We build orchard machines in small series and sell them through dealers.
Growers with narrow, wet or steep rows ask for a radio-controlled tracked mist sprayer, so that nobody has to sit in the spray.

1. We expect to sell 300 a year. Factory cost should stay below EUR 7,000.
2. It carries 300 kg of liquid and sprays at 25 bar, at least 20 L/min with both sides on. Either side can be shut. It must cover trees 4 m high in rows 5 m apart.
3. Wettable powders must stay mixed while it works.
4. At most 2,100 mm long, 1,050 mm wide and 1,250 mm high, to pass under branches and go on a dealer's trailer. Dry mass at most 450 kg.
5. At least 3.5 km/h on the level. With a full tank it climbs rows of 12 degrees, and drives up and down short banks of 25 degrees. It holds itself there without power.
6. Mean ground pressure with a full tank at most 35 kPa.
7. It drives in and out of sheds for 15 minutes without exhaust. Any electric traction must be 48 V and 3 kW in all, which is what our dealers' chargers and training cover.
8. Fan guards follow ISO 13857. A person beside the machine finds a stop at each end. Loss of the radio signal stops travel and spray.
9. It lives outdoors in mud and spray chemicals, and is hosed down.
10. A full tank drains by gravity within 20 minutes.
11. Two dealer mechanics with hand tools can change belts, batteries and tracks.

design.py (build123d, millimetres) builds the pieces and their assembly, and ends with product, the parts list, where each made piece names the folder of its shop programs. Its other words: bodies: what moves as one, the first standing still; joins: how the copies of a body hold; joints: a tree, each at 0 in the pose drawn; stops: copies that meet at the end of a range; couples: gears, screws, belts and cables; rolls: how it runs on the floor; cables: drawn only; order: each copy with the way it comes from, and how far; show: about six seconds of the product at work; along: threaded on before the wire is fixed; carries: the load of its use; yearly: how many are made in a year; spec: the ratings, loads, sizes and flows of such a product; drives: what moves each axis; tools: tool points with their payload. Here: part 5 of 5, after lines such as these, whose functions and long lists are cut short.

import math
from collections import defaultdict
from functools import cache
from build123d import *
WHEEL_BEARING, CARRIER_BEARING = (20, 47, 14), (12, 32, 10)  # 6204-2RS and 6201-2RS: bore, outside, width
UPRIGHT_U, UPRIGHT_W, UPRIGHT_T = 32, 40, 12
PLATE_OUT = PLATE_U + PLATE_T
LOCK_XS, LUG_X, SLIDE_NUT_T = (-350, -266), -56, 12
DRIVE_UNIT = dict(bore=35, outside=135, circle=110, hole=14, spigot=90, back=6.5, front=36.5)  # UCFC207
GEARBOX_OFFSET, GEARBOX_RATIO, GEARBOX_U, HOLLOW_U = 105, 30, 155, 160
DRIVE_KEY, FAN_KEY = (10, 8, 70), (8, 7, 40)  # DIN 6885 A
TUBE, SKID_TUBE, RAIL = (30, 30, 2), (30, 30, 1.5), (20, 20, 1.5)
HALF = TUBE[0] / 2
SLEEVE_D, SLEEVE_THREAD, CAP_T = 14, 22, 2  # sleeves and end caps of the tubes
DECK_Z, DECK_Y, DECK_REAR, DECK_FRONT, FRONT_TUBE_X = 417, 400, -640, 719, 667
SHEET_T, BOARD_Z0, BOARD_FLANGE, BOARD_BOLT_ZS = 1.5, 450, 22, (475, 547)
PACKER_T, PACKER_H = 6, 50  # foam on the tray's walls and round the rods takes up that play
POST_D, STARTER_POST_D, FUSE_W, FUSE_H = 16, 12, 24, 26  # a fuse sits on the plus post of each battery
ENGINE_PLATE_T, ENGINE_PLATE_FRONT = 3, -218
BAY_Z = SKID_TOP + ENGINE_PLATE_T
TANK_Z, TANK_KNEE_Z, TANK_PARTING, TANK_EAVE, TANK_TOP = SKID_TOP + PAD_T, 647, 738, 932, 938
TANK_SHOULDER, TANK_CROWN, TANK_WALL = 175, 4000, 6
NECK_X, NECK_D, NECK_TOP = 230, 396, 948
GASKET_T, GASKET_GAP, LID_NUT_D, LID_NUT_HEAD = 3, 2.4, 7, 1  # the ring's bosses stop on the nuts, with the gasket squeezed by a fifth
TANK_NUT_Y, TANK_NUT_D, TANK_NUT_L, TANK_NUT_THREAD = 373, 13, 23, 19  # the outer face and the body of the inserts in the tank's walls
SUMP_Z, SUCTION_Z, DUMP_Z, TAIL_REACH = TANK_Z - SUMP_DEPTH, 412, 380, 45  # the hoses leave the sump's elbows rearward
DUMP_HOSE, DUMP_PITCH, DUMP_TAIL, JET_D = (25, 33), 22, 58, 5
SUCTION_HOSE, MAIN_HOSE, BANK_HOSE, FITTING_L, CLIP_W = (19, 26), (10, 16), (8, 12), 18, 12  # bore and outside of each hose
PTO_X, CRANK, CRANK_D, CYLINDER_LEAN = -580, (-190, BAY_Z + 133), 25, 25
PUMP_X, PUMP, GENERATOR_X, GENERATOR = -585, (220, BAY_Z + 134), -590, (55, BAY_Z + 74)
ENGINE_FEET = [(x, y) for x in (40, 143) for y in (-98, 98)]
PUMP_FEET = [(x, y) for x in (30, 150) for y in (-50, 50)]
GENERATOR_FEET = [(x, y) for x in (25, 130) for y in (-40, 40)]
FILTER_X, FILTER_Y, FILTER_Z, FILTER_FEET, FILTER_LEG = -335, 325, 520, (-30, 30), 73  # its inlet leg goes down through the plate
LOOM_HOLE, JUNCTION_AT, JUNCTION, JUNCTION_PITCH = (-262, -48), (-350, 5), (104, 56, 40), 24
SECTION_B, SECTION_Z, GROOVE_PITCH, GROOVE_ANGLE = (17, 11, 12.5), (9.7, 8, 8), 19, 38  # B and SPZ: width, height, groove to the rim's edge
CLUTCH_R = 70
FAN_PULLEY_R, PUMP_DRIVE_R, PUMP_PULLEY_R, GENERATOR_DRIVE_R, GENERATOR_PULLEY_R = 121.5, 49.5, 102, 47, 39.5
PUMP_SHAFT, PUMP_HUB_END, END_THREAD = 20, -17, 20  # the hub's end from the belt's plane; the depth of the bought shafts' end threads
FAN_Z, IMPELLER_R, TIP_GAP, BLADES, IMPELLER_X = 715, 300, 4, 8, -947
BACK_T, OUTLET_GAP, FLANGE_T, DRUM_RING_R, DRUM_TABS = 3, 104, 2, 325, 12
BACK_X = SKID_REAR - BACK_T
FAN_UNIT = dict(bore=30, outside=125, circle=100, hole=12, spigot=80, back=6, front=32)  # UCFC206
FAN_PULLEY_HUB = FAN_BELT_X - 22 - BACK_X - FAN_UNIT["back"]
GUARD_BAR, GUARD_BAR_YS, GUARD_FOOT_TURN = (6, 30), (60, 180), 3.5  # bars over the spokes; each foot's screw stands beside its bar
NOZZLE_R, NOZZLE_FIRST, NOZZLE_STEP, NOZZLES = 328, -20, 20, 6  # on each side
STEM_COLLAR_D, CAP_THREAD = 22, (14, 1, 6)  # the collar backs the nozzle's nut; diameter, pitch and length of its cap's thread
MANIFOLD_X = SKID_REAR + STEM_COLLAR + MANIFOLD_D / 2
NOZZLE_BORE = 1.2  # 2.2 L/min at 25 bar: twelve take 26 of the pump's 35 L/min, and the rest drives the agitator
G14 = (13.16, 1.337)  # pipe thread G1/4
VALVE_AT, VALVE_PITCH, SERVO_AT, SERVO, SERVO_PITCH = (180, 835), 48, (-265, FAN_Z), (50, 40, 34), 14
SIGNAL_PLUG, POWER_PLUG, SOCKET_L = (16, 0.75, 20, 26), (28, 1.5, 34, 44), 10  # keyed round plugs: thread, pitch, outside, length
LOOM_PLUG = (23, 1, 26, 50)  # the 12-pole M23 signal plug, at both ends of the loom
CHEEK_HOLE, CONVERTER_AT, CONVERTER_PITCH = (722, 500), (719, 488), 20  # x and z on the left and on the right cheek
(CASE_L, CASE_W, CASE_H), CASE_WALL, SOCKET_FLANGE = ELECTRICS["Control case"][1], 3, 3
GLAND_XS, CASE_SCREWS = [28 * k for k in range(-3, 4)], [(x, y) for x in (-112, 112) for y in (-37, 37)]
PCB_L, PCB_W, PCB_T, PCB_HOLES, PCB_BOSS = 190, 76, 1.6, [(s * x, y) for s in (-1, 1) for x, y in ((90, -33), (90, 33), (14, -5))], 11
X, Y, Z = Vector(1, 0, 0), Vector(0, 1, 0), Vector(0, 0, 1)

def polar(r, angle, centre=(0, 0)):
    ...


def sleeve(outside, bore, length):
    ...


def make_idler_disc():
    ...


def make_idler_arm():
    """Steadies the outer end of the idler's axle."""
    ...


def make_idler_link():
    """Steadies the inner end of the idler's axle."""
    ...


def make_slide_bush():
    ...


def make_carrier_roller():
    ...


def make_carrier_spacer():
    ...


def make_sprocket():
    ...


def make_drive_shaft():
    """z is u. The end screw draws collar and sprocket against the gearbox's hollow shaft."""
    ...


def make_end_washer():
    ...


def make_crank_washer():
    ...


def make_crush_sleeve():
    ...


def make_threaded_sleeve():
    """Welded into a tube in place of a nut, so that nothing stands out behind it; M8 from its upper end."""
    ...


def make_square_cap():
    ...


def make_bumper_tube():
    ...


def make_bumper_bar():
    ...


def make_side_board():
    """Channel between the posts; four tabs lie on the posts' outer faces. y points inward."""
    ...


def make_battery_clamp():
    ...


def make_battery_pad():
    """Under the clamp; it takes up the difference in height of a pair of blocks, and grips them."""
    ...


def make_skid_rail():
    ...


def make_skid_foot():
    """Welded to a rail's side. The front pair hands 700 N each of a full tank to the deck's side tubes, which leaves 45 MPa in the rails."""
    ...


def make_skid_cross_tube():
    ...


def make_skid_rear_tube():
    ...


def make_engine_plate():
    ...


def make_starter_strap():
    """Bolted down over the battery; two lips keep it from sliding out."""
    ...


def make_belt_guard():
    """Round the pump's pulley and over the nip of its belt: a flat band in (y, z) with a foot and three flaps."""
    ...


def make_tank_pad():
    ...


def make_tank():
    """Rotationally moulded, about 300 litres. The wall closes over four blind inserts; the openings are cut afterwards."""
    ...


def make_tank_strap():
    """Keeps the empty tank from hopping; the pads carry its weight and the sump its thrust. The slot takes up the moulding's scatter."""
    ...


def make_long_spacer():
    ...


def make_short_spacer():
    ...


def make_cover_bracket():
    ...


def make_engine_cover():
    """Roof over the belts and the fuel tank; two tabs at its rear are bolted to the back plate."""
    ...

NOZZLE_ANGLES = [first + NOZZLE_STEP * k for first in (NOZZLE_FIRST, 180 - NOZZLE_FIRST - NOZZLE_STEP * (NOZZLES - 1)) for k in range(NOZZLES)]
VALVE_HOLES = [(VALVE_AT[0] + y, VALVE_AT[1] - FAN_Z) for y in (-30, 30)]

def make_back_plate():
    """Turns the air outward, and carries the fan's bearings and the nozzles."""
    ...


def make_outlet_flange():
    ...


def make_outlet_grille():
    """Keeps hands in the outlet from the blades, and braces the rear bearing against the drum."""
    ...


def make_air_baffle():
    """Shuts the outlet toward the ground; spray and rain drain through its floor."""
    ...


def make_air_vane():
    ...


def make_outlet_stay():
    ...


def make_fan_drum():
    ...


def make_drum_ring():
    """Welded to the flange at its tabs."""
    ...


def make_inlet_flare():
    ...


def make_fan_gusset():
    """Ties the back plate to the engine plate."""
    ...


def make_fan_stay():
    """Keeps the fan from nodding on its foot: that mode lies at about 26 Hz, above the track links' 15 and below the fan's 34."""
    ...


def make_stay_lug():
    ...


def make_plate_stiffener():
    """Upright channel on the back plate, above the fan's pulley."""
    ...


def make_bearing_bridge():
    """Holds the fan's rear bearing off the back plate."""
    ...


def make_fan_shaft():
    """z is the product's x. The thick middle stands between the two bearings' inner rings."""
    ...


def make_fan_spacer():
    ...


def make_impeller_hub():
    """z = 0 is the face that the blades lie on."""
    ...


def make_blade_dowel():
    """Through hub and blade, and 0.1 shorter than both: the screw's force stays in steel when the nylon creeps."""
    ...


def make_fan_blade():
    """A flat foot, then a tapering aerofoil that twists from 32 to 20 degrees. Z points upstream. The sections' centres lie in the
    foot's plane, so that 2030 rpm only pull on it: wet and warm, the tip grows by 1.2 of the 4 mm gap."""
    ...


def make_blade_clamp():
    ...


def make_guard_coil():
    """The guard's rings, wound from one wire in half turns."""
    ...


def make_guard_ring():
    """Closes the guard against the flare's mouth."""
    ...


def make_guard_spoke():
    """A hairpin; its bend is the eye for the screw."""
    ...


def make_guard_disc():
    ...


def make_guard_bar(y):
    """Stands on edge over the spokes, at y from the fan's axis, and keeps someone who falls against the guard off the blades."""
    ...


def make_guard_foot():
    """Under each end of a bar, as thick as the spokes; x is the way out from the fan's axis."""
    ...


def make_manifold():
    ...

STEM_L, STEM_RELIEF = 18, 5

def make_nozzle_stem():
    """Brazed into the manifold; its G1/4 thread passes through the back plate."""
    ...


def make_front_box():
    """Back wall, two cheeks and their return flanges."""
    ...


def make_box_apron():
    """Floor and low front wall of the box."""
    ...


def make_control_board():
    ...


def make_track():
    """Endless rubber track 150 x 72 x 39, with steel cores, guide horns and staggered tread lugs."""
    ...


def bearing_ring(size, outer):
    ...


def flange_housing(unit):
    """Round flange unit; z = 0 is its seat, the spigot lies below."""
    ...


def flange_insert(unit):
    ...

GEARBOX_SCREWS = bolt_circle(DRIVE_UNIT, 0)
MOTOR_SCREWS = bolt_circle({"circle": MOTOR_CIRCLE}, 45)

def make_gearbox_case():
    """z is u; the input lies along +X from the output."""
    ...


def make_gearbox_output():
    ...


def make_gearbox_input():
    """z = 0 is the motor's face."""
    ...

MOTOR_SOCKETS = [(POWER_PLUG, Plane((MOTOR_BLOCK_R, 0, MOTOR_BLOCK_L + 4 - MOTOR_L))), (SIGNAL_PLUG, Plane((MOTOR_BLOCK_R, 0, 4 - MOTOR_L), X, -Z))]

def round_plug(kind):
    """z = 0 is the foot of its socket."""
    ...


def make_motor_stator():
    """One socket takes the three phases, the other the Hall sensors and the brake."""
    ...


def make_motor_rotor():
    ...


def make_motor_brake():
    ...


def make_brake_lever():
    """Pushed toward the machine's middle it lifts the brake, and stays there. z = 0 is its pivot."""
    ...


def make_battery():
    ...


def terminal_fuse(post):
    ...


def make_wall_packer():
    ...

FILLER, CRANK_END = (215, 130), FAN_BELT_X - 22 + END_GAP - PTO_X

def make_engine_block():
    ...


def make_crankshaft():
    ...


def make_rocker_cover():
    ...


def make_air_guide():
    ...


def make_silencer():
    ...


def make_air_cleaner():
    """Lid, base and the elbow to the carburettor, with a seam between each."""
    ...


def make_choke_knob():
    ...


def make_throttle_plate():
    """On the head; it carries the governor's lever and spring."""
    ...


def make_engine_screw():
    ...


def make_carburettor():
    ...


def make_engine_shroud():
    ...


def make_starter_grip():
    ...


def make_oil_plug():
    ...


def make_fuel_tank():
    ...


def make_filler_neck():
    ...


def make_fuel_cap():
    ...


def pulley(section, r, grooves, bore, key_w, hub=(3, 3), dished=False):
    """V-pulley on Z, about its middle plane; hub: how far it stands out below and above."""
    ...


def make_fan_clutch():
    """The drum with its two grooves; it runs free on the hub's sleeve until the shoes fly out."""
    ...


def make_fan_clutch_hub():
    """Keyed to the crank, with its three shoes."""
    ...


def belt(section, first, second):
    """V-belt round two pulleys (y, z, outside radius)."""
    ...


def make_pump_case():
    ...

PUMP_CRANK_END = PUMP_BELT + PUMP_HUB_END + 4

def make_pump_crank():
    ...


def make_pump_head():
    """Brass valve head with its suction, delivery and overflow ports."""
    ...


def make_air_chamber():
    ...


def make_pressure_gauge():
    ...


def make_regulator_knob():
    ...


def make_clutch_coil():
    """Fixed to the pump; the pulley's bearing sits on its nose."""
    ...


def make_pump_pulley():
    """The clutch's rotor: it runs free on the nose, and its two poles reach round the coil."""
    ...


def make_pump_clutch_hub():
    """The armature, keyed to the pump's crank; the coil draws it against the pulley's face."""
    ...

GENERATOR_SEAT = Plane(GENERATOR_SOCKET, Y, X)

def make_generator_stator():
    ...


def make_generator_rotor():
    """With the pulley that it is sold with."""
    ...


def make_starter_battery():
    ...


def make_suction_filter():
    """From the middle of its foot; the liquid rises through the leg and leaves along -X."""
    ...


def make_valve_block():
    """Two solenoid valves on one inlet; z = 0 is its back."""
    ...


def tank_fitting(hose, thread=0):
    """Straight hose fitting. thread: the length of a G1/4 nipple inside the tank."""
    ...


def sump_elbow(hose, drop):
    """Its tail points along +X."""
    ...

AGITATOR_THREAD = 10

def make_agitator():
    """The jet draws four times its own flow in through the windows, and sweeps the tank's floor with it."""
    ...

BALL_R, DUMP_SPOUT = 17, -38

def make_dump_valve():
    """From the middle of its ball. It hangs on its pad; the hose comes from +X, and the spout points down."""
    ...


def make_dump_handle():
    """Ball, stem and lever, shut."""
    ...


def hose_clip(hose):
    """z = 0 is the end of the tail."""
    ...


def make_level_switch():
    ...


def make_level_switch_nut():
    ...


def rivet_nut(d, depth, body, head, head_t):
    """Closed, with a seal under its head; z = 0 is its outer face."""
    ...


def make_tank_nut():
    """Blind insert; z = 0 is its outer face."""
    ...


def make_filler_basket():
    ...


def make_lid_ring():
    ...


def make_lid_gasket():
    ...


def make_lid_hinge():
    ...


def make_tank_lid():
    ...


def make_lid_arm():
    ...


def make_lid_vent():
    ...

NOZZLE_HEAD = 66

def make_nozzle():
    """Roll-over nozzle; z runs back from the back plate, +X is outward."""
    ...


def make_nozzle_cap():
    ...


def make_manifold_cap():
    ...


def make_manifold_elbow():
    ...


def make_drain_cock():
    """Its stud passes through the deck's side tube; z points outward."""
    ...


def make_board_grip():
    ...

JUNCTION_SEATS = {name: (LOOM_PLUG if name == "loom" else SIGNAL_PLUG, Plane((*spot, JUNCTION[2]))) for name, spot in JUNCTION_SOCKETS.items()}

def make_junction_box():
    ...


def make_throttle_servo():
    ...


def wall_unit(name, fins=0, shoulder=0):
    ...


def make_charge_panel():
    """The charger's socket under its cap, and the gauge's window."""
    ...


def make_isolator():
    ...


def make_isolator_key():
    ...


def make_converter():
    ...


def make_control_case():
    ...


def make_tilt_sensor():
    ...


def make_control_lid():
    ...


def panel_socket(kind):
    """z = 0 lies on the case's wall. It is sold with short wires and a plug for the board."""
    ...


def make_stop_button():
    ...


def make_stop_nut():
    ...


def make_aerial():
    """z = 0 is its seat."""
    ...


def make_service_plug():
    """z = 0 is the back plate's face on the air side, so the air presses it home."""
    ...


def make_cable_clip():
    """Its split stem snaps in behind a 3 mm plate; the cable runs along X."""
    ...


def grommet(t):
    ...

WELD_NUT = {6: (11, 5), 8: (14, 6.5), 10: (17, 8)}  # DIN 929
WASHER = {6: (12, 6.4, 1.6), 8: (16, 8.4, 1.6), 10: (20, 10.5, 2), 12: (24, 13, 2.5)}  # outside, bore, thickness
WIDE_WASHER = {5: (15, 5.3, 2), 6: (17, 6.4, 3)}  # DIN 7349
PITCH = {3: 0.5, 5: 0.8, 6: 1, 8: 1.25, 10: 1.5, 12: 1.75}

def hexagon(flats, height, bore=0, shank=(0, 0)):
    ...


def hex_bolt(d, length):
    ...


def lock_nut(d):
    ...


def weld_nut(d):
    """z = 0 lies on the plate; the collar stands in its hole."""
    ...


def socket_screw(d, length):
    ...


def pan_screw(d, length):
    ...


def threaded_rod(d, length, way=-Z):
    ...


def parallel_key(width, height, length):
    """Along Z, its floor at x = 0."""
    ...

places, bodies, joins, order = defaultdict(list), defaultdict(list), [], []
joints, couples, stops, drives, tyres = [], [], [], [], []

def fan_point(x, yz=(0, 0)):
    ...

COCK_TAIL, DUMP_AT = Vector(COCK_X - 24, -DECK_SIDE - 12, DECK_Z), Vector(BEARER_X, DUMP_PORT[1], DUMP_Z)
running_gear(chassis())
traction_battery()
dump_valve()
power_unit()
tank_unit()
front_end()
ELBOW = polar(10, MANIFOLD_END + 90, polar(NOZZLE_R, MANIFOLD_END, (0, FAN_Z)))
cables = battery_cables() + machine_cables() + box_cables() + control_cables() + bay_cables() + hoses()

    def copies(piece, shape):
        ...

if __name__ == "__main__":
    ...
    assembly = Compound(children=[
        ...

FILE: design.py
        *copies("Idler disc", make_idler_disc()),  # Idler disc
        *copies("Idler arm", make_idler_arm()),  # Idler arm
        *copies("Idler link", make_idler_link()),  # Idler link
        *copies("Slide bush", make_slide_bush()),  # Slide bush
        *copies("Screw M12x30", socket_screw(12, 30)),  # Screw M12x30
        *copies("Thin nut M10", hexagon(16, 5, 10)),  # Thin nut M10
        *copies("Bolt M10x20", hex_bolt(10, 20)),  # Bolt M10x20
        *copies("Carrier roller", make_carrier_roller()),  # Carrier roller
        *copies("Carrier bearing outer ring", bearing_ring(CARRIER_BEARING, outer=True)),  # Carrier bearing outer ring
        *copies("Carrier bearing inner ring", bearing_ring(CARRIER_BEARING, outer=False)),  # Carrier bearing inner ring
        *copies("Carrier spacer", make_carrier_spacer()),  # Carrier spacer
        *copies("Screw M12x40", socket_screw(12, 40)),  # Screw M12x40
        *copies("Gearbox case", make_gearbox_case()),  # Gearbox case
        *copies("Gearbox input", make_gearbox_input()),  # Gearbox input
        *copies("Gearbox output", make_gearbox_output()),  # Gearbox output
        *copies("Motor stator", make_motor_stator()),  # Motor stator
        *copies("Motor rotor", make_motor_rotor()),  # Motor rotor
        *copies("Motor brake", make_motor_brake()),  # Motor brake
        *copies("Brake lever", make_brake_lever()),  # Brake lever
        *copies("Power plug", round_plug(POWER_PLUG)),  # Power plug
        *copies("Signal plug", round_plug(SIGNAL_PLUG)),  # Signal plug
        *copies("Screw M8x20", socket_screw(8, 20)),  # Screw M8x20
        *copies("Sprocket", make_sprocket()),  # Sprocket
        *copies("Drive shaft", make_drive_shaft()),  # Drive shaft
        *copies("Drive key", parallel_key(*DRIVE_KEY)),  # Drive key
        *copies("End washer", make_end_washer()),  # End washer
        *copies("Locking bolt", hex_bolt(12, 25)),  # Locking bolt
        *copies("Drive bearing housing", flange_housing(DRIVE_UNIT)),  # Drive bearing housing
        *copies("Drive bearing insert", flange_insert(DRIVE_UNIT)),  # Drive bearing insert
        *copies("Bolt M12x35", hex_bolt(12, 35)),  # Bolt M12x35
        *copies("Lock nut M12", lock_nut(12)),  # Lock nut M12
        *copies("Track", make_track()),  # Track
        *copies("Skid rail", make_skid_rail()),  # Skid rail
        *copies("Skid rear tube", make_skid_rear_tube()),  # Skid rear tube
        *copies("Skid cross tube", make_skid_cross_tube()),  # Skid cross tube
        *copies("Engine plate", make_engine_plate()),  # Engine plate
        *copies("Red threaded sleeve", make_threaded_sleeve()),  # Red threaded sleeve
        *copies("Skid sleeve", make_crush_sleeve()),  # Skid sleeve
        *copies("Skid foot", make_skid_foot()),  # Skid foot
        *copies("Skid cap", make_square_cap()),  # Skid cap
        *copies("Red weld nut M8", weld_nut(8)),  # Red weld nut M8
        *copies("Tank pad", make_tank_pad()),  # Tank pad
        *copies("Generator stator", make_generator_stator()),  # Generator stator
        *copies("Generator rotor", make_generator_rotor()),  # Generator rotor
        *copies("Washer M8", sleeve(*WASHER[8])),  # Washer M8
        *copies("Bolt M8x16", hex_bolt(8, 16)),  # Bolt M8x16
        *copies("Engine block", make_engine_block()),  # Engine block
        *copies("Rocker cover", make_rocker_cover()),  # Rocker cover
        *copies("Air guide", make_air_guide()),  # Air guide
        *copies("Silencer", make_silencer()),  # Silencer
        *copies("Air cleaner", make_air_cleaner()),  # Air cleaner
        *copies("Carburettor", make_carburettor()),  # Carburettor
        *copies("Engine shroud", make_engine_shroud()),  # Engine shroud
        *copies("Starter grip", make_starter_grip()),  # Starter grip
        *copies("Oil plug", make_oil_plug()),  # Oil plug
        *copies("Fuel tank", make_fuel_tank()),  # Fuel tank
        *copies("Filler neck", make_filler_neck()),  # Filler neck
        *copies("Fuel cap", make_fuel_cap()),  # Fuel cap
        *copies("Choke knob", make_choke_knob()),  # Choke knob
        *copies("Throttle plate", make_throttle_plate()),  # Throttle plate
        *copies("Engine screw", make_engine_screw()),  # Engine screw
        *copies("Crankshaft", make_crankshaft()),  # Crankshaft
        *copies("Washer M10", sleeve(*WASHER[10])),  # Washer M10
        *copies("Generator drive pulley", pulley(SECTION_Z, GENERATOR_DRIVE_R, 1, CRANK_D, 7)),  # Generator drive pulley
        *copies("Fan clutch", make_fan_clutch()),  # Fan clutch
        *copies("Fan clutch hub", make_fan_clutch_hub()),  # Fan clutch hub
        *copies("Crank washer", make_crank_washer()),  # Crank washer
        *copies("Bolt M8x25", hex_bolt(8, 25)),  # Bolt M8x25
        *copies("Pump case", make_pump_case()),  # Pump case
        *copies("Pump head", make_pump_head()),  # Pump head
        *copies("Air chamber", make_air_chamber()),  # Air chamber
        *copies("Pressure gauge", make_pressure_gauge()),  # Pressure gauge
        *copies("Regulator knob", make_regulator_knob()),  # Regulator knob
        *copies("Clutch coil", make_clutch_coil()),  # Clutch coil
        *copies("Pump crank", make_pump_crank()),  # Pump crank
        *copies("Suction clip", hose_clip(SUCTION_HOSE)),  # Suction clip
        *copies("Main clip", hose_clip(MAIN_HOSE)),  # Main clip
        *copies("Pump pulley", make_pump_pulley()),  # Pump pulley
        *copies("Pump clutch hub", make_pump_clutch_hub()),  # Pump clutch hub
        *copies("Bolt M6x20", hex_bolt(6, 20)),  # Bolt M6x20
        *copies("Suction filter", make_suction_filter()),  # Suction filter
        *copies("Bolt M8x20", hex_bolt(8, 20)),  # Bolt M8x20
        *copies("Starter battery", make_starter_battery()),  # Starter battery
        *copies("Starter strap", make_starter_strap()),  # Starter strap
        *copies("Junction box", make_junction_box()),  # Junction box
        *copies("Screw M5x10", pan_screw(5, 10)),  # Screw M5x10
        *copies("Bolt M8x12", hex_bolt(8, 12)),  # Bolt M8x12
        *copies("Starter fuse", terminal_fuse(STARTER_POST_D)),  # Starter fuse
        *copies("Plate grommet", grommet(ENGINE_PLATE_T)),  # Plate grommet
        *copies("Cable clip", make_cable_clip()),  # Cable clip
        *copies("Back plate", make_back_plate()),  # Back plate
        *copies("Red weld nut M10", weld_nut(10)),  # Red weld nut M10
        *copies("Fan gusset", make_fan_gusset()),  # Fan gusset
        *copies("Stay lug", make_stay_lug()),  # Stay lug
        *copies("Fan stay", make_fan_stay()),  # Fan stay
        *copies("Plate stiffener", make_plate_stiffener()),  # Plate stiffener
        *copies("Cover bracket", make_cover_bracket()),  # Cover bracket
        *copies("Air baffle", make_air_baffle()),  # Air baffle
        *copies("Outlet stay", make_outlet_stay()),  # Outlet stay
        *copies("Air vane", make_air_vane()),  # Air vane
        *copies("Outlet flange", make_outlet_flange()),  # Outlet flange
        *copies("Fan drum", make_fan_drum()),  # Fan drum
        *copies("Red weld nut M6", weld_nut(6)),  # Red weld nut M6
        *copies("Drum ring", make_drum_ring()),  # Drum ring
        *copies("Inlet flare", make_inlet_flare()),  # Inlet flare
        *copies("Manifold", make_manifold()),  # Manifold
        *copies("Nozzle stem", make_nozzle_stem()),  # Nozzle stem
        *copies("Manifold cap", make_manifold_cap()),  # Manifold cap
        *copies("Manifold elbow", make_manifold_elbow()),  # Manifold elbow
        *copies("Bank clip", hose_clip(BANK_HOSE)),  # Bank clip
        *copies("Nozzle", make_nozzle()),  # Nozzle
        *copies("Nozzle cap", make_nozzle_cap()),  # Nozzle cap
        *copies("Valve block", make_valve_block()),  # Valve block
        *copies("Throttle servo", make_throttle_servo()),  # Throttle servo
        *copies("Service plug", make_service_plug()),  # Service plug
        *copies("Bearing bridge", make_bearing_bridge()),  # Bearing bridge
        *copies("Fan bearing housing", flange_housing(FAN_UNIT)),  # Fan bearing housing
        *copies("Fan bearing insert", flange_insert(FAN_UNIT)),  # Fan bearing insert
        *copies("Bolt M10x25", hex_bolt(10, 25)),  # Bolt M10x25
        *copies("Fan shaft", make_fan_shaft()),  # Fan shaft
        *copies("Bolt M10x16", hex_bolt(10, 16)),  # Bolt M10x16
        *copies("Fan key", parallel_key(*FAN_KEY)),  # Fan key
        *copies("Fan pulley", pulley(SECTION_B, FAN_PULLEY_R, 2, FAN_UNIT["bore"], FAN_KEY[0], (FAN_PULLEY_HUB, 2), dished=True)),  # Fan pulley
        *copies("Pump drive pulley", pulley(SECTION_Z, PUMP_DRIVE_R, 1, FAN_UNIT["bore"], FAN_KEY[0])),  # Pump drive pulley
        *copies("Engine cover", make_engine_cover()),  # Engine cover
        *copies("Sheet grommet", grommet(SHEET_T)),  # Sheet grommet
        *copies("Impeller hub", make_impeller_hub()),  # Impeller hub
        *copies("Fan blade", make_fan_blade()),  # Fan blade
        *copies("Blade clamp", make_blade_clamp()),  # Blade clamp
        *copies("Blade dowel", make_blade_dowel()),  # Blade dowel
        *copies("Screw M6x35", socket_screw(6, 35)),  # Screw M6x35
        *copies("Washer M6", sleeve(*WASHER[6])),  # Washer M6
        *copies("Screw M6x20", socket_screw(6, 20)),  # Screw M6x20
        *copies("Outlet grille", make_outlet_grille()),  # Outlet grille
        *copies("Wide washer M6", sleeve(*WIDE_WASHER[6])),  # Wide washer M6
        *copies("Bolt M6x12", hex_bolt(6, 12)),  # Bolt M6x12
        *copies("Fan spacer", make_fan_spacer()),  # Fan spacer
        *copies("Guard coil", make_guard_coil()),  # Guard coil
        *copies("Guard ring", make_guard_ring()),  # Guard ring
        *copies("Guard spoke", make_guard_spoke()),  # Guard spoke
        *copies("Guard disc", make_guard_disc()),  # Guard disc
        *copies("Long guard bar", make_guard_bar(GUARD_BAR_YS[0])),  # Long guard bar
        *copies("Short guard bar", make_guard_bar(GUARD_BAR_YS[1])),  # Short guard bar
        *copies("Guard foot", make_guard_foot()),  # Guard foot
        *copies("Wide washer M5", sleeve(*WIDE_WASHER[5])),  # Wide washer M5
        *copies("Screw M5x16", pan_screw(5, 16)),  # Screw M5x16
        *copies("Lock nut M5", lock_nut(5)),  # Lock nut M5
        *copies("Fan belt", belt(SECTION_B, (*CRANK, CLUTCH_R), (0, FAN_Z, FAN_PULLEY_R))),  # Fan belt
        *copies("Pump belt", belt(SECTION_Z, (0, FAN_Z, PUMP_DRIVE_R), (*PUMP, PUMP_PULLEY_R))),  # Pump belt
        *copies("Generator belt", belt(SECTION_Z, (*CRANK, GENERATOR_DRIVE_R), (*GENERATOR, GENERATOR_PULLEY_R))),  # Generator belt
        *copies("Belt guard", make_belt_guard()),  # Belt guard
        *copies("Long spacer", make_long_spacer()),  # Long spacer
        *copies("Bolt M8x55", hex_bolt(8, 55)),  # Bolt M8x55
        *copies("Bolt M8x75", hex_bolt(8, 75)),  # Bolt M8x75
        *copies("Lock nut M8", lock_nut(8)),  # Lock nut M8
        *copies("Tank", make_tank()),  # Tank
        *copies("Suction fitting", sump_elbow(SUCTION_HOSE, SUMP_Z - SUCTION_Z)),  # Suction fitting
        *copies("Dump fitting", sump_elbow(DUMP_HOSE, SUMP_Z - DUMP_Z)),  # Dump fitting
        *copies("Dump clip", hose_clip(DUMP_HOSE)),  # Dump clip
        *copies("Dump valve", make_dump_valve()),  # Dump valve
        *copies("Dump handle", make_dump_handle()),  # Dump handle
        *copies("Return fitting", tank_fitting(MAIN_HOSE, AGITATOR_THREAD)),  # Return fitting
        *copies("Agitator", make_agitator()),  # Agitator
        *copies("Drain fitting", tank_fitting(BANK_HOSE)),  # Drain fitting
        *copies("Level switch", make_level_switch()),  # Level switch
        *copies("Level switch nut", make_level_switch_nut()),  # Level switch nut
        *copies("Tank nut", make_tank_nut()),  # Tank nut
        *copies("Lid nut", rivet_nut(5, 13, LID_NUT_D, 10, LID_NUT_HEAD)),  # Lid nut
        *copies("Lid gasket", make_lid_gasket()),  # Lid gasket
        *copies("Lid ring", make_lid_ring()),  # Lid ring
        *copies("Filler basket", make_filler_basket()),  # Filler basket
        *copies("Lid hinge", make_lid_hinge()),  # Lid hinge
        *copies("Tank lid", make_tank_lid()),  # Tank lid
        *copies("Lid arm", make_lid_arm()),  # Lid arm
        *copies("Lid vent", make_lid_vent()),  # Lid vent
        *copies("Tank strap", make_tank_strap()),  # Tank strap
        *copies("Short spacer", make_short_spacer()),  # Short spacer
        *copies("Bolt M8x30", hex_bolt(8, 30)),  # Bolt M8x30
        *copies("Bolt M8x45", hex_bolt(8, 45)),  # Bolt M8x45
        *copies("Bolt M8x60", hex_bolt(8, 60)),  # Bolt M8x60
        *copies("Side board", make_side_board()),  # Side board
        *copies("Board grip", make_board_grip()),  # Board grip
        *copies("Lock nut M6", lock_nut(6)),  # Lock nut M6
        *copies("Drain cock", make_drain_cock()),  # Drain cock
        *copies("Front box", make_front_box()),  # Front box
        *copies("Stud M5x12", threaded_rod(5, 12, Z)),  # Stud M5x12
        *copies("Converter", make_converter()),  # Converter
        *copies("Stop button", make_stop_button()),  # Stop button
        *copies("Stop button nut", make_stop_nut()),  # Stop button nut
        *copies("Aerial", make_aerial()),  # Aerial
        *copies("Aerial nut", hexagon(14, 3, 10)),  # Aerial nut
        *copies("Motor driver", wall_unit("Motor driver", fins=9)),  # Motor driver
        *copies("Charge regulator", wall_unit("Charge regulator", fins=9, shoulder=22)),  # Charge regulator
        *copies("Charge panel", make_charge_panel()),  # Charge panel
        *copies("Control case", make_control_case()),  # Control case
        *copies("Contactor", wall_unit("Contactor")),  # Contactor
        *copies("Isolator", make_isolator()),  # Isolator
        *copies("Isolator key", make_isolator_key()),  # Isolator key
        *copies("Receiver", wall_unit("Receiver")),  # Receiver
        *copies("Control board", make_control_board()),  # Control board
        *copies("Tilt sensor", make_tilt_sensor()),  # Tilt sensor
        *copies("Screw M3x8", pan_screw(3, 8)),  # Screw M3x8
        *copies("Panel socket", panel_socket(SIGNAL_PLUG)),  # Panel socket
        *copies("Socket nut", hexagon(22, 5, 16)),  # Socket nut
        *copies("Loom socket", panel_socket(LOOM_PLUG)),  # Loom socket
        *copies("Loom socket nut", hexagon(24, 4, 20)),  # Loom socket nut
        *copies("Loom plug", round_plug(LOOM_PLUG)),  # Loom plug
        *copies("Control lid", make_control_lid()),  # Control lid
        *copies("Screw M5x12", pan_screw(5, 12)),  # Screw M5x12
        *copies("Box apron", make_box_apron()),  # Box apron
        *copies("Bumper tube", make_bumper_tube()),  # Bumper tube
        *copies("Bumper bar", make_bumper_bar()),  # Bumper bar
        *copies("Wall packer", make_wall_packer()),  # Wall packer
        *copies("Rod packer", sleeve(8 + 2 * PACKER_T, 8.1, 2 * PACKER_H)),  # Rod packer
        *copies("Battery", make_battery()),  # Battery
        *copies("Battery clamp", make_battery_clamp()),  # Battery clamp
        *copies("Battery pad", make_battery_pad()),  # Battery pad
        *copies("Main fuse", terminal_fuse(POST_D)),  # Main fuse
        *copies("Battery sensor", terminal_fuse(POST_D)),  # Battery sensor
    ])

BLACK, GREY, RED, ZINC, WHITE = "#1b1b1d paint", "#3a3a3e paint", "#e02a1a paint", "zinc steel", "white paint"
S235, S355, DC01, C45 = "mild steel S235", "structural steel S355", "steel DC01", "steel C45"
MADE = {
    (S235, BLACK): ["Top plate", "Tension guide", "Tension slide", "Sill", "Crush sleeve", "Threaded sleeve", "Square cap", "Round cap",
                    "Engine rail", "Rail post", "Front rail", "Stop bracket", "Right stop bracket", "Front hoop", "Bumper tube", "Bumper bar", "Bumper plate", "Battery tray"],
    (S355, BLACK): ["Track plate", "Idler disc", "Idler arm", "Idler link", "Idler fork", "Fork rib", "Slide nut", "Tension lug", "Carrier upright",
                    "Upright foot", "Wheel hub", "Deck post", "Deck cross tube", "Skid bearer", "Front cross tube", "Deck side tube", "Board post",
                    "Battery clamp"],
    (DC01, BLACK): ["Side board", "Front box", "Box apron", "Starter strap", "Belt guard"],
    (S355, GREY): ["Wheel cup"],
    (DC01, GREY): ["Engine cover"],
    (S235, RED): ["Skid rail", "Skid cross tube", "Skid rear tube", "Skid sleeve", "Red threaded sleeve", "Skid cap", "Outlet flange", "Outlet stay",
                  "Drum ring"],
    (S355, RED): ["Engine plate", "Skid foot", "Back plate", "Fan gusset", "Stay lug", "Bearing bridge", "Outlet grille"],
    (DC01, RED): ["Plate stiffener", "Fan stay", "Cover bracket", "Air baffle", "Air vane", "Fan drum", "Inlet flare"],
    (S235, WHITE): ["Guard coil", "Guard ring", "Guard spoke", "Guard disc", "Blade clamp"],
    (S355, WHITE): ["Long guard bar", "Short guard bar", "Guard foot"],
    (S235, ZINC): ["Tank strap", "End washer", "Crank washer", "Fan spacer"],
    (C45, ZINC): ["Wheel axle", "Drive shaft", "Fan shaft", "Carrier roller"],
    ("free-cutting steel 11SMnPb30", ZINC): ["Wheel spacer", "Slide bush", "Carrier spacer", "Long spacer", "Short spacer", "Blade dowel"],
    ("ductile iron", BLACK): ["Sprocket"],
    ("aluminium A356", "aluminium"): ["Impeller hub"],
    ("PA6-GF30", "white plastic"): ["Fan blade"],
    ("HDPE", "#e8321f plastic"): ["Tank"],
    ("rubber EPDM", "black rubber"): ["Tank pad", "Battery pad"],
    ("brass C260", "brass"): ["Manifold"],
    ("brass C360", "brass"): ["Nozzle stem"],
    ("FR4", "green"): ["Control board"],
}
SAME_SHAPE = {"Skid sleeve": "Crush sleeve", "Red threaded sleeve": "Threaded sleeve", "Skid cap": "Square cap"}  # coated red with the skid


def tapped(d, starts, way, depth, pitch=None, male=False):
    return [{"male": male, "d": d, "pitch": pitch or PITCH[d], "from": list(Vector(p)), "to": list(Vector(p) + way * depth)} for p in starts]


def sockets(seats):
    return [thread for (d, pitch, *_), at in seats for thread in tapped(d, [at.origin + at.z_dir * 2], at.z_dir, SOCKET_L - 2, pitch, male=True)]


def bought(name, finish, grams, material=None, threads=None):
    more = {"material": material, "threads": threads}
    return {"bought": name, "finish": finish, "grams": grams} | {word: value for word, value in more.items() if value}


ENGINE = "petrol engine 190F, 420 cc, 9.2 kW at 3600 rpm, 12 V starter and charging coil"
PLUNGER_PUMP = "triplex pump size 30, 35 L/min at 2.5 MPa, with regulator and 12 V 45 W magnetic clutch in a pulley SPZ 200"
FAN_CLUTCH = "centrifugal clutch pulley, 2 grooves B, 140 outside, bore 25, engages at 2000 rpm"
GEARBOX = "helical gearbox 30:1, 350 N m, hollow shaft 35"
MOTOR = "brushless motor 48 V 1500 W 3000 rpm with Hall sensors and 48 V 20 W spring brake of 8 N m with locking hand release"
ALTERNATOR, LID = "permanent-magnet generator 48 V 2000 W with pulley SPZ 75", "hinged tank lid 355 with vent, seal and quarter-turn lock"
NOZZLE, STOP = "roll-over brass nozzle, G1/4 swivel nut with seal, 1.2 ceramic disc", "emergency stop button 22 mm, 2 NC, 10 A, IP65"
ISOLATOR, ENCLOSURE = "rotary battery isolator switch 48 V 200 A with detent", "flanged ABS enclosure IP65 240 x 90 x 61"
BALL_VALVE = "ball valve DN 20 with mounting pad, hose tail 25 and spout"
BLACK_PLASTIC, RED_PLASTIC, YELLOW, IRON = "black plastic", "#e8431f plastic", "#e8c020 plastic", "#303032 paint"
BOUGHT = {
    "Track": bought("rubber track 150 x 72 x 39, steel cores and cords", "#2a2827 rubber", 18000, "rubber NR"),
    **{f"{place} bearing {side} ring": bought(f"sealed ball bearing {name}", "steel", grams, "bearing steel 100Cr6")
       for place, name, rings in (("Wheel", "6204-2RS, 20 x 47 x 14", (72, 36)), ("Carrier", "6201-2RS, 12 x 32 x 10", (25, 12)))
       for side, grams in zip(("outer", "inner"), rings)},
    "Wheel seal": bought("shaft seal DIN 3760 AS 26 x 47 x 7", "black rubber", 14, "rubber NBR"),
    "Drive bearing housing": bought("flange bearing unit UCFC207", "#5f706c paint", 1100, "cast iron"),
    "Drive bearing insert": bought("flange bearing unit UCFC207", "steel", 300),
    "Fan bearing housing": bought("flange bearing unit UCFC206", "#5f706c paint", 900, "cast iron"),
    "Fan bearing insert": bought("flange bearing unit UCFC206", "steel", 220),
    "Gearbox case": bought(GEARBOX, BLACK, 4200, "aluminium A380", tapped(12, [(*p, -PLATE_OUT) for p in GEARBOX_SCREWS], -Z, 22)
                           + tapped(8, [(GEARBOX_OFFSET + x, y, -GEARBOX_U) for x, y in MOTOR_SCREWS], Z, 15)),
    "Gearbox input": bought(GEARBOX, "steel", 900), "Gearbox output": bought(GEARBOX, "steel", 3400),
    "Motor stator": bought(MOTOR, BLACK, 4800, None, sockets(MOTOR_SOCKETS)), "Motor rotor": bought(MOTOR, "steel", 2400),
    "Motor brake": bought(MOTOR, BLACK, 1100), "Brake lever": bought(MOTOR, BLACK, 140),
    "Battery": bought("sealed lead-acid traction battery 12 V 38 Ah", "#14595f plastic", 10500, "ABS"),
    "Wall packer": bought("self-adhesive foam strip 50 x 6", "black rubber", 20, "EPDM foam"),
    "Rod packer": bought("self-adhesive slit foam tube 8 x 20", "black rubber", 4, "EPDM foam"),
    "Starter battery": bought("sealed lead-acid starter battery 12 V 9 Ah", BLACK_PLASTIC, 2700, "ABS"),
    "Engine block": bought(ENGINE, "aluminium", 15500, "aluminium A380", tapped(10, [(x, y, BAY_Z - CRANK[1]) for x, y in ENGINE_FEET], Z, 22)),
    "Crankshaft": bought(ENGINE, "steel", 8500, None, tapped(8, [(CRANK_END, 0, 0)], X, END_THREAD)),
    "Rocker cover": bought(ENGINE, "zinc steel", 250), "Air guide": bought(ENGINE, "#6a1618 paint", 200),
          "Silencer": bought(ENGINE, "#262628 paint", 2400),
    "Air cleaner": bought(ENGINE, "#262628 plastic", 700), "Carburettor": bought(ENGINE, "aluminium", 450),
          "Engine shroud": bought(ENGINE, BLACK, 2000),
    "Starter grip": bought(ENGINE, YELLOW, 60), "Oil plug": bought(ENGINE, YELLOW, 20), "Fuel tank": bought(ENGINE, BLACK, 1800),
    "Filler neck": bought(ENGINE, RED, 80), "Fuel cap": bought(ENGINE, "#f07818 plastic", 50),
    "Choke knob": bought(ENGINE, "chrome", 15), "Throttle plate": bought(ENGINE, ZINC, 110), "Engine screw": bought(ENGINE, ZINC, 3),
    "Fan clutch": bought(FAN_CLUTCH, "#1f7a35 paint", 1700, C45), "Fan clutch hub": bought(FAN_CLUTCH, "steel", 1200),
    "Generator drive pulley": bought("V-pulley SPZ 90, 1 groove, bore 25", IRON, 650, "cast iron"),
    "Fan pulley": bought("V-pulley SPB 236, 2 grooves, bore 30", IRON, 4200, "cast iron"),
    "Pump drive pulley": bought("V-pulley SPZ 95, 1 groove, bore 30", IRON, 680, "cast iron"),
    "Pump pulley": bought(PLUNGER_PUMP, RED, 1700), "Pump clutch hub": bought(PLUNGER_PUMP, "steel", 500),
    "Fan belt": bought("cogged V-belt BX39", "black rubber", 165, "rubber CR"),
    "Pump belt": bought("cogged V-belt XPZ 975", "black rubber", 65, "rubber CR"),
    "Generator belt": bought("cogged V-belt XPZ 762", "black rubber", 50, "rubber CR"),
    "Pump case": bought(PLUNGER_PUMP, "#58b4d8 paint", 4800, "cast iron", tapped(10, [(x, y, BAY_Z - PUMP[1]) for x, y in PUMP_FEET], Z, 20)),
    "Pump crank": bought(PLUNGER_PUMP, "steel", 1500, None, tapped(6, [(PUMP_CRANK_END, 0, 0)], X, END_THREAD)),
    "Pump head": bought(PLUNGER_PUMP, "brass", 2800), "Air chamber": bought(PLUNGER_PUMP, "stainless steel", 400),
          "Pressure gauge": bought(PLUNGER_PUMP, "stainless steel", 120),
    "Regulator knob": bought(PLUNGER_PUMP, RED_PLASTIC, 30), "Clutch coil": bought(PLUNGER_PUMP, BLACK, 700),
    "Generator stator": bought(ALTERNATOR, "aluminium", 4200, None, tapped(8, [(x, y, BAY_Z - GENERATOR[1]) for x, y in GENERATOR_FEET], Z, 18)
                               + sockets([(POWER_PLUG, GENERATOR_SEAT)])),
    "Generator rotor": bought(ALTERNATOR, "steel", 2300),
    "Suction filter": bought("suction filter, hose 19, 50 mesh, with shut-off valve", BLACK_PLASTIC, 350, "PP",
                             tapped(8, [(x, 0, 0) for x in FILTER_FEET], Z, 20)),

    "Valve block": bought("two-section solenoid valve 12 V 24 W, 4 MPa, normally shut", "brass", 1200, None,
                          tapped(8, [(y - VALVE_AT[0], 0, 0) for y, _ in VALVE_HOLES], Z, 17)),
    "Suction fitting": bought("spin-weld elbow for hose 19", BLACK_PLASTIC, 20, "HDPE"),
    "Dump fitting": bought("spin-weld elbow for hose 25", BLACK_PLASTIC, 35, "HDPE"),
    "Dump valve": bought(BALL_VALVE, BLACK_PLASTIC, 140, "PP-GF30",
                         tapped(8, [(0, s * DUMP_PITCH, DECK_Z - HALF - DUMP_Z) for s in (-1, 1)], -Z, 17)),
    "Dump handle": bought(BALL_VALVE, BLACK_PLASTIC, 30, "PP-GF30"),
    "Agitator": bought("venturi jet agitator G1/4, 5 mm jet", BLACK_PLASTIC, 25, "PP", tapped(G14[0], [(0, 0, 0)], Z, AGITATOR_THREAD + 2, G14[1])),
    "Return fitting": bought("spin-weld fitting for hose 10, with a G1/4 nipple inside", BLACK_PLASTIC, 10, "HDPE",
                             tapped(G14[0], [-Z * TANK_WALL], -Z, AGITATOR_THREAD, G14[1], male=True)),
    "Drain fitting": bought("spin-weld fitting for hose 8", BLACK_PLASTIC, 10, "HDPE"),
    **{piece: bought(name, "stainless steel", grams, "stainless steel 304") for piece, name, grams in (
        ("Suction clip", "worm-drive hose clip 20 to 32", 20), ("Dump clip", "worm-drive hose clip 25 to 40", 22),
        ("Main clip", "bolt hose clip 15 to 17, 4 MPa", 18), ("Bank clip", "bolt hose clip 11 to 13, 4 MPa", 12))},
    "Level switch": bought("side-entry float switch 12 V, M24 x 1.5, with face seal", BLACK_PLASTIC, 30, "PP",
                           tapped(24, [(0, 0, 0)], -Z, 18, 1.5, male=True)),
    "Level switch nut": bought("panel nut M24 x 1.5", BLACK_PLASTIC, 5, "PP", tapped(24, [(0, 0, 0)], Z, 8, 1.5)),
    "Tank nut": bought("blind knurled insert M8 for rotational moulding", "brass", 18, "brass C360", tapped(8, [(0, 0, 0)], -Z, TANK_NUT_THREAD)),
    "Lid nut": bought("closed sealing rivet nut M5", "stainless steel", 4, "stainless steel 304", tapped(5, [(0, 0, 0)], -Z, 13)),
    "Lid gasket": bought("flat gasket 380 x 296 x 3 for tank lid 355", "black rubber", 150, "rubber EPDM"),
    "Filler basket": bought("filler strainer basket 290", BLACK_PLASTIC, 300, "PP"),
    "Lid ring": bought(LID, BLACK_PLASTIC, 350, "PP"), "Lid hinge": bought(LID, RED_PLASTIC, 60, "PP"),
          "Tank lid": bought(LID, "#262628 plastic", 600, "PP"),
    "Lid arm": bought(LID, RED_PLASTIC, 50, "PP"), "Lid vent": bought(LID, RED_PLASTIC, 30, "PP"),
    "Nozzle": bought(NOZZLE, "brass", 150, "brass CW617N", tapped(G14[0], [(0, 0, 0)], Z, STEM_L - BACK_T + 2, G14[1])
                     + tapped(CAP_THREAD[0], [(20, 0, NOZZLE_HEAD)], X, CAP_THREAD[2], CAP_THREAD[1], male=True)),
    "Nozzle cap": bought(NOZZLE, "stainless steel", 20, "stainless steel 304",
                         tapped(CAP_THREAD[0], [(20, 0, NOZZLE_HEAD)], X, CAP_THREAD[2] + 2, CAP_THREAD[1])),
    "Manifold cap": bought("capillary end cap 16", "brass", 8, "brass CW617N"),
          "Manifold elbow": bought("capillary elbow 16 with hose tail 8", "brass", 30, "brass CW617N"),
    "Drain cock": bought("panel ball cock with hose tail 8 and M8 stud", "chrome", 90, "brass CW617N", tapped(8, [(0, 0, -25)], -Z, 17, male=True)),
    "Board grip": bought("T grip 56 for M6", BLACK_PLASTIC, 25, "PA6"),
    "Motor driver": bought("brushless motor driver 48 V, 40 A rated, 90 A peak, 42 V cut-off, brake output, IP65", "black anodised aluminium", 900),
    "Charge regulator": bought("three-phase regulator 48 V 40 A, 60 A fuse, holds the battery's current to 10 A by its sensor, IP65",
                               "#70737c paint", 1500),
    "Charge panel": bought("charging socket 48 V 10 A with cap, fuse and battery gauge, IP65", BLACK_PLASTIC, 90),
    "Contactor": bought("sealed DC contactor 48 V 200 A, coil 12 V 4 W", BLACK_PLASTIC, 400), "Isolator": bought(ISOLATOR, BLACK_PLASTIC, 180),
    "Receiver": bought("radio receiver 2.4 GHz, 8 channels, 5 V, fail-safe, with aerial socket, IP67", BLACK_PLASTIC, 60),
    "Aerial": bought("sprung whip aerial 2.4 GHz, M10 stud, with coaxial lead", "black rubber", 45, None,
                     tapped(10, [(0, 0, 0)], -Z, 12, 1, male=True)),
    "Aerial nut": bought("panel nut M10 x 1", "chrome", 3, "brass CW617N", tapped(10, [(0, 0, 0)], Z, 3, 1)),
    **{piece: bought(f"keyed round plug M{d} x {pitch}, {poles}, IP67", BLACK_PLASTIC, grams, "PA6", tapped(d, [Z * 2], Z, SOCKET_L - 2, pitch))
       for piece, (d, pitch, *_), poles, grams in (("Signal plug", SIGNAL_PLUG, "2 to 8 poles, 5 A", 12), ("Power plug", POWER_PLUG, "3 x 50 A", 55),
                                                  ("Loom plug", LOOM_PLUG, "12 x 8 A", 45))},
    "Main fuse": bought("battery terminal fuse 58 V 125 A with clamp and cover", BLACK_PLASTIC, 60),
    "Battery sensor": bought("battery post sensor: shunt 200 A and temperature probe, with clamp and cover", BLACK_PLASTIC, 90),
    "Starter fuse": bought("battery terminal fuse 58 V 150 A with clamp and cover", "red plastic", 60),
    "Junction box": bought("sealed junction box with two relays and eight sockets, 12 V 15 A, IP67", BLACK_PLASTIC, 220, "PC",
                           tapped(5, [(s * JUNCTION_PITCH, 0, 0) for s in (-1, 1)], Z, 10)
                           + sockets(JUNCTION_SEATS.values())),
    "Throttle servo": bought("cable-pull throttle actuator 12 V 6 W, IP65", BLACK_PLASTIC, 150, None,
                             tapped(5, [(s * SERVO_PITCH, 0, 0) for s in (-1, 1)], Z, 10)),
    "Isolator key": bought(ISOLATOR, "red plastic", 20),
    "Converter": bought("DC converter 48 V to 13.8 V 15 A, fused, IP67", "black anodised aluminium", 300, None,
                        tapped(8, [(s * CONVERTER_PITCH, 0, 0) for s in (-1, 1)], Z, 14)),
    "Control case": bought(ENCLOSURE, "#2c2d2c plastic", 220, "ABS",
                           tapped(5, [(*p, CASE_H) for p in CASE_SCREWS], -Z, 12) + tapped(3, [(*p, PCB_BOSS) for p in PCB_HOLES], -Z, 8)),
    "Control lid": bought("gasketed lid for " + ENCLOSURE, "#2c2d2c plastic", 70, "ABS"),
    "Tilt sensor": bought("two-axis tilt sensor 5 V, for soldering to a board", BLACK_PLASTIC, 2),
    "Panel socket": bought("keyed panel socket M16, 2 to 8 poles, 5 A, with wires, IP67", BLACK_PLASTIC, 10, "PA6",
                           tapped(16, [(0, 0, 0)], -Z, 8, 1.5, male=True) + sockets([(SIGNAL_PLUG, Plane.XY.offset(SOCKET_FLANGE))])),
    "Socket nut": bought("panel nut M16 x 1.5", BLACK_PLASTIC, 2, "PA6", tapped(16, [(0, 0, 0)], Z, 5, 1.5)),
    "Loom socket": bought("keyed panel socket M23, 12 x 8 A, wall thread M20 x 1.5, with wires, IP67", "chrome", 45, "brass CW617N",
                          tapped(20, [(0, 0, 0)], -Z, 8, 1.5, male=True) + sockets([(LOOM_PLUG, Plane.XY.offset(SOCKET_FLANGE))])),
    "Loom socket nut": bought("panel nut M20 x 1.5", "chrome", 6, "brass CW617N", tapped(20, [(0, 0, 0)], Z, 4, 1.5)),
    "Cable tie": bought("twin cable tie 4.8 wide", BLACK_PLASTIC, 4, "PA6"),
          "Cable clip": bought("push-mount cable clip for hole 6.5", BLACK_PLASTIC, 1, "PA6"),
    "Service plug": bought("snap-in blanking plug 100 x 3", BLACK_PLASTIC, 25, "PA6"),
    "Stop button": bought(STOP, "red plastic", 60, None, tapped(22, [(0, 0, 0)], -Z, 12, 1, male=True)),
    "Stop button nut": bought("panel nut M22 x 1", BLACK_PLASTIC, 3, "PA6", tapped(22, [(0, 0, 0)], Z, 6, 1)),
    "Sheet grommet": bought("grommet 46 x 1.5", "black rubber", 6, "rubber EPDM"),
          "Plate grommet": bought("grommet 46 x 3", "black rubber", 8, "rubber EPDM"),
    "Drive key": bought("parallel key DIN 6885 A 10 x 8 x 70", "steel", 43, C45),
          "Fan key": bought("parallel key DIN 6885 A 8 x 7 x 40", "steel", 17, C45),
    **{piece: bought(f"weld nut DIN 929 M{d}", coat, grams, "cold-heading steel C10C", tapped(d, [(0, 0, 0)], Z, WELD_NUT[d][1]))
       for d, grams in ((6, 3), (8, 6), (10, 11)) for piece, coat in ((f"Weld nut M{d}", BLACK), (f"Red weld nut M{d}", RED)) if piece in places},
    **{f"Wide washer M{d}": bought(f"thick wide washer DIN 7349, size {d}", ZINC, grams, S235) for d, grams in ((5, 2.5), (6, 4.5))},
    "Locking bolt": bought("self-locking hexagon bolt M12 x 25, 8.8, with nylon patch", ZINC, 37, "bolt steel 23MnB4",
                           tapped(12, [(0, 0, 0)], -Z, 25, male=True)),
    "Stud M5x12": {"bought": "STUD M5x12", "finish": ZINC},
    "Tension bolt": {"bought": "ISO4017 M12x120"},
    "Tie rod": {"bought": "ROD M8x210", "finish": "#c8a850 paint"},
    **{piece: {"bought": f"{standard} {piece.split()[-1]}", "finish": ZINC} for piece in places
       for start, standard in (("Bolt M", "ISO4017"), ("Lock nut M", "ISO7040"), ("Thin nut M", "ISO4035"), ("Washer M", "ISO7089"),
                               ("Screw M", "ISO7045" if piece[7:8] in "35" else "ISO4762")) if piece.startswith(start)},
}

SLEEVE_THREADS = tapped(8, [Z * TUBE[0]], -Z, SLEEVE_THREAD)
THREADS = {"Slide nut": tapped(12, [(0, 0, 0)], Z, SLIDE_NUT_T), "Carrier upright": tapped(12, [(0, 0, 0)], Z, UPRIGHT_T),
           "Threaded sleeve": SLEEVE_THREADS, "Red threaded sleeve": SLEEVE_THREADS,
           "Nozzle stem": tapped(G14[0], [-Z * STEM_L], Z, STEM_L - STEM_RELIEF, G14[1], male=True)}

product = {
    "name": "Tracked orchard mist sprayer",
    "yearly": 300,
    "pieces": {piece: {"folder": SAME_SHAPE.get(piece, piece).lower().replace(" ", "_"), "material": material,
                       "finish": finish} | ({"threads": THREADS[piece]} if piece in THREADS else {})
               for (material, finish), names in MADE.items() for piece in names} | BOUGHT,
    "bodies": dict(bodies),
    "joins": joins,
    "joints": joints,
    "stops": stops,
    "couples": couples,
    "drives": drives,
    "rolls": {"along": [1, 0, 0], "wheels": tyres},
    "tools": [{"on": "Tank-1", "at": [NECK_X, 0, (TANK_Z + TANK_TOP) / 2], "payload_kg": 300}],
    "carries": [{"on": ["Tank-1"], "newtons": 3000}],
    "cables": cables,
    "order": order,
    "show": [{"move": {"lid": 100}, "seconds": 1}, {"move": {"lid": 0}, "seconds": 0.8}, {"move": {"engine": 540}, "seconds": 1},
             {"move": {"engine": 3240, "roll": 900}, "seconds": 3.5, "steady": True}],
    "spec": {"grams": 350000, "size": [1920, 950, 1105], "volts": 48, "watts": 3000,
             "loads": [{"in": "Tank-1", "bar": 0.05}, {"in": "Manifold-1", "bar": 25}, {"in": "Manifold-2", "bar": 25},  # the tank is vented
                       {"on": "Idler disc-1", "newtons": 7000, "way": [1, 0, 0]}],  # both runs of a track at peak torque
             "flows": [{"of": "water", "bar": 25, "in": [MANIFOLD_X + 24, s * ELBOW[0], ELBOW[1]], "bore": NOZZLE_BORE,
                        "out": list(fan_point(BACK_X - NOZZLE_HEAD, polar(NOZZLE_R + 32, angle)))}
                       for s, angle in ((1, NOZZLE_ANGLES[0]), (-1, NOZZLE_ANGLES[-1]))]
             + [{"of": "water", "bar": 0.05, "in": list(DUMP_AT + X * (DUMP_TAIL - 4)), "out": list(DUMP_AT + (DUMP_SPOUT, 0, -26)),
                 "open": {"dump valve": 90}, "shut": {"dump valve": 0}, "bore": 18}]},
}
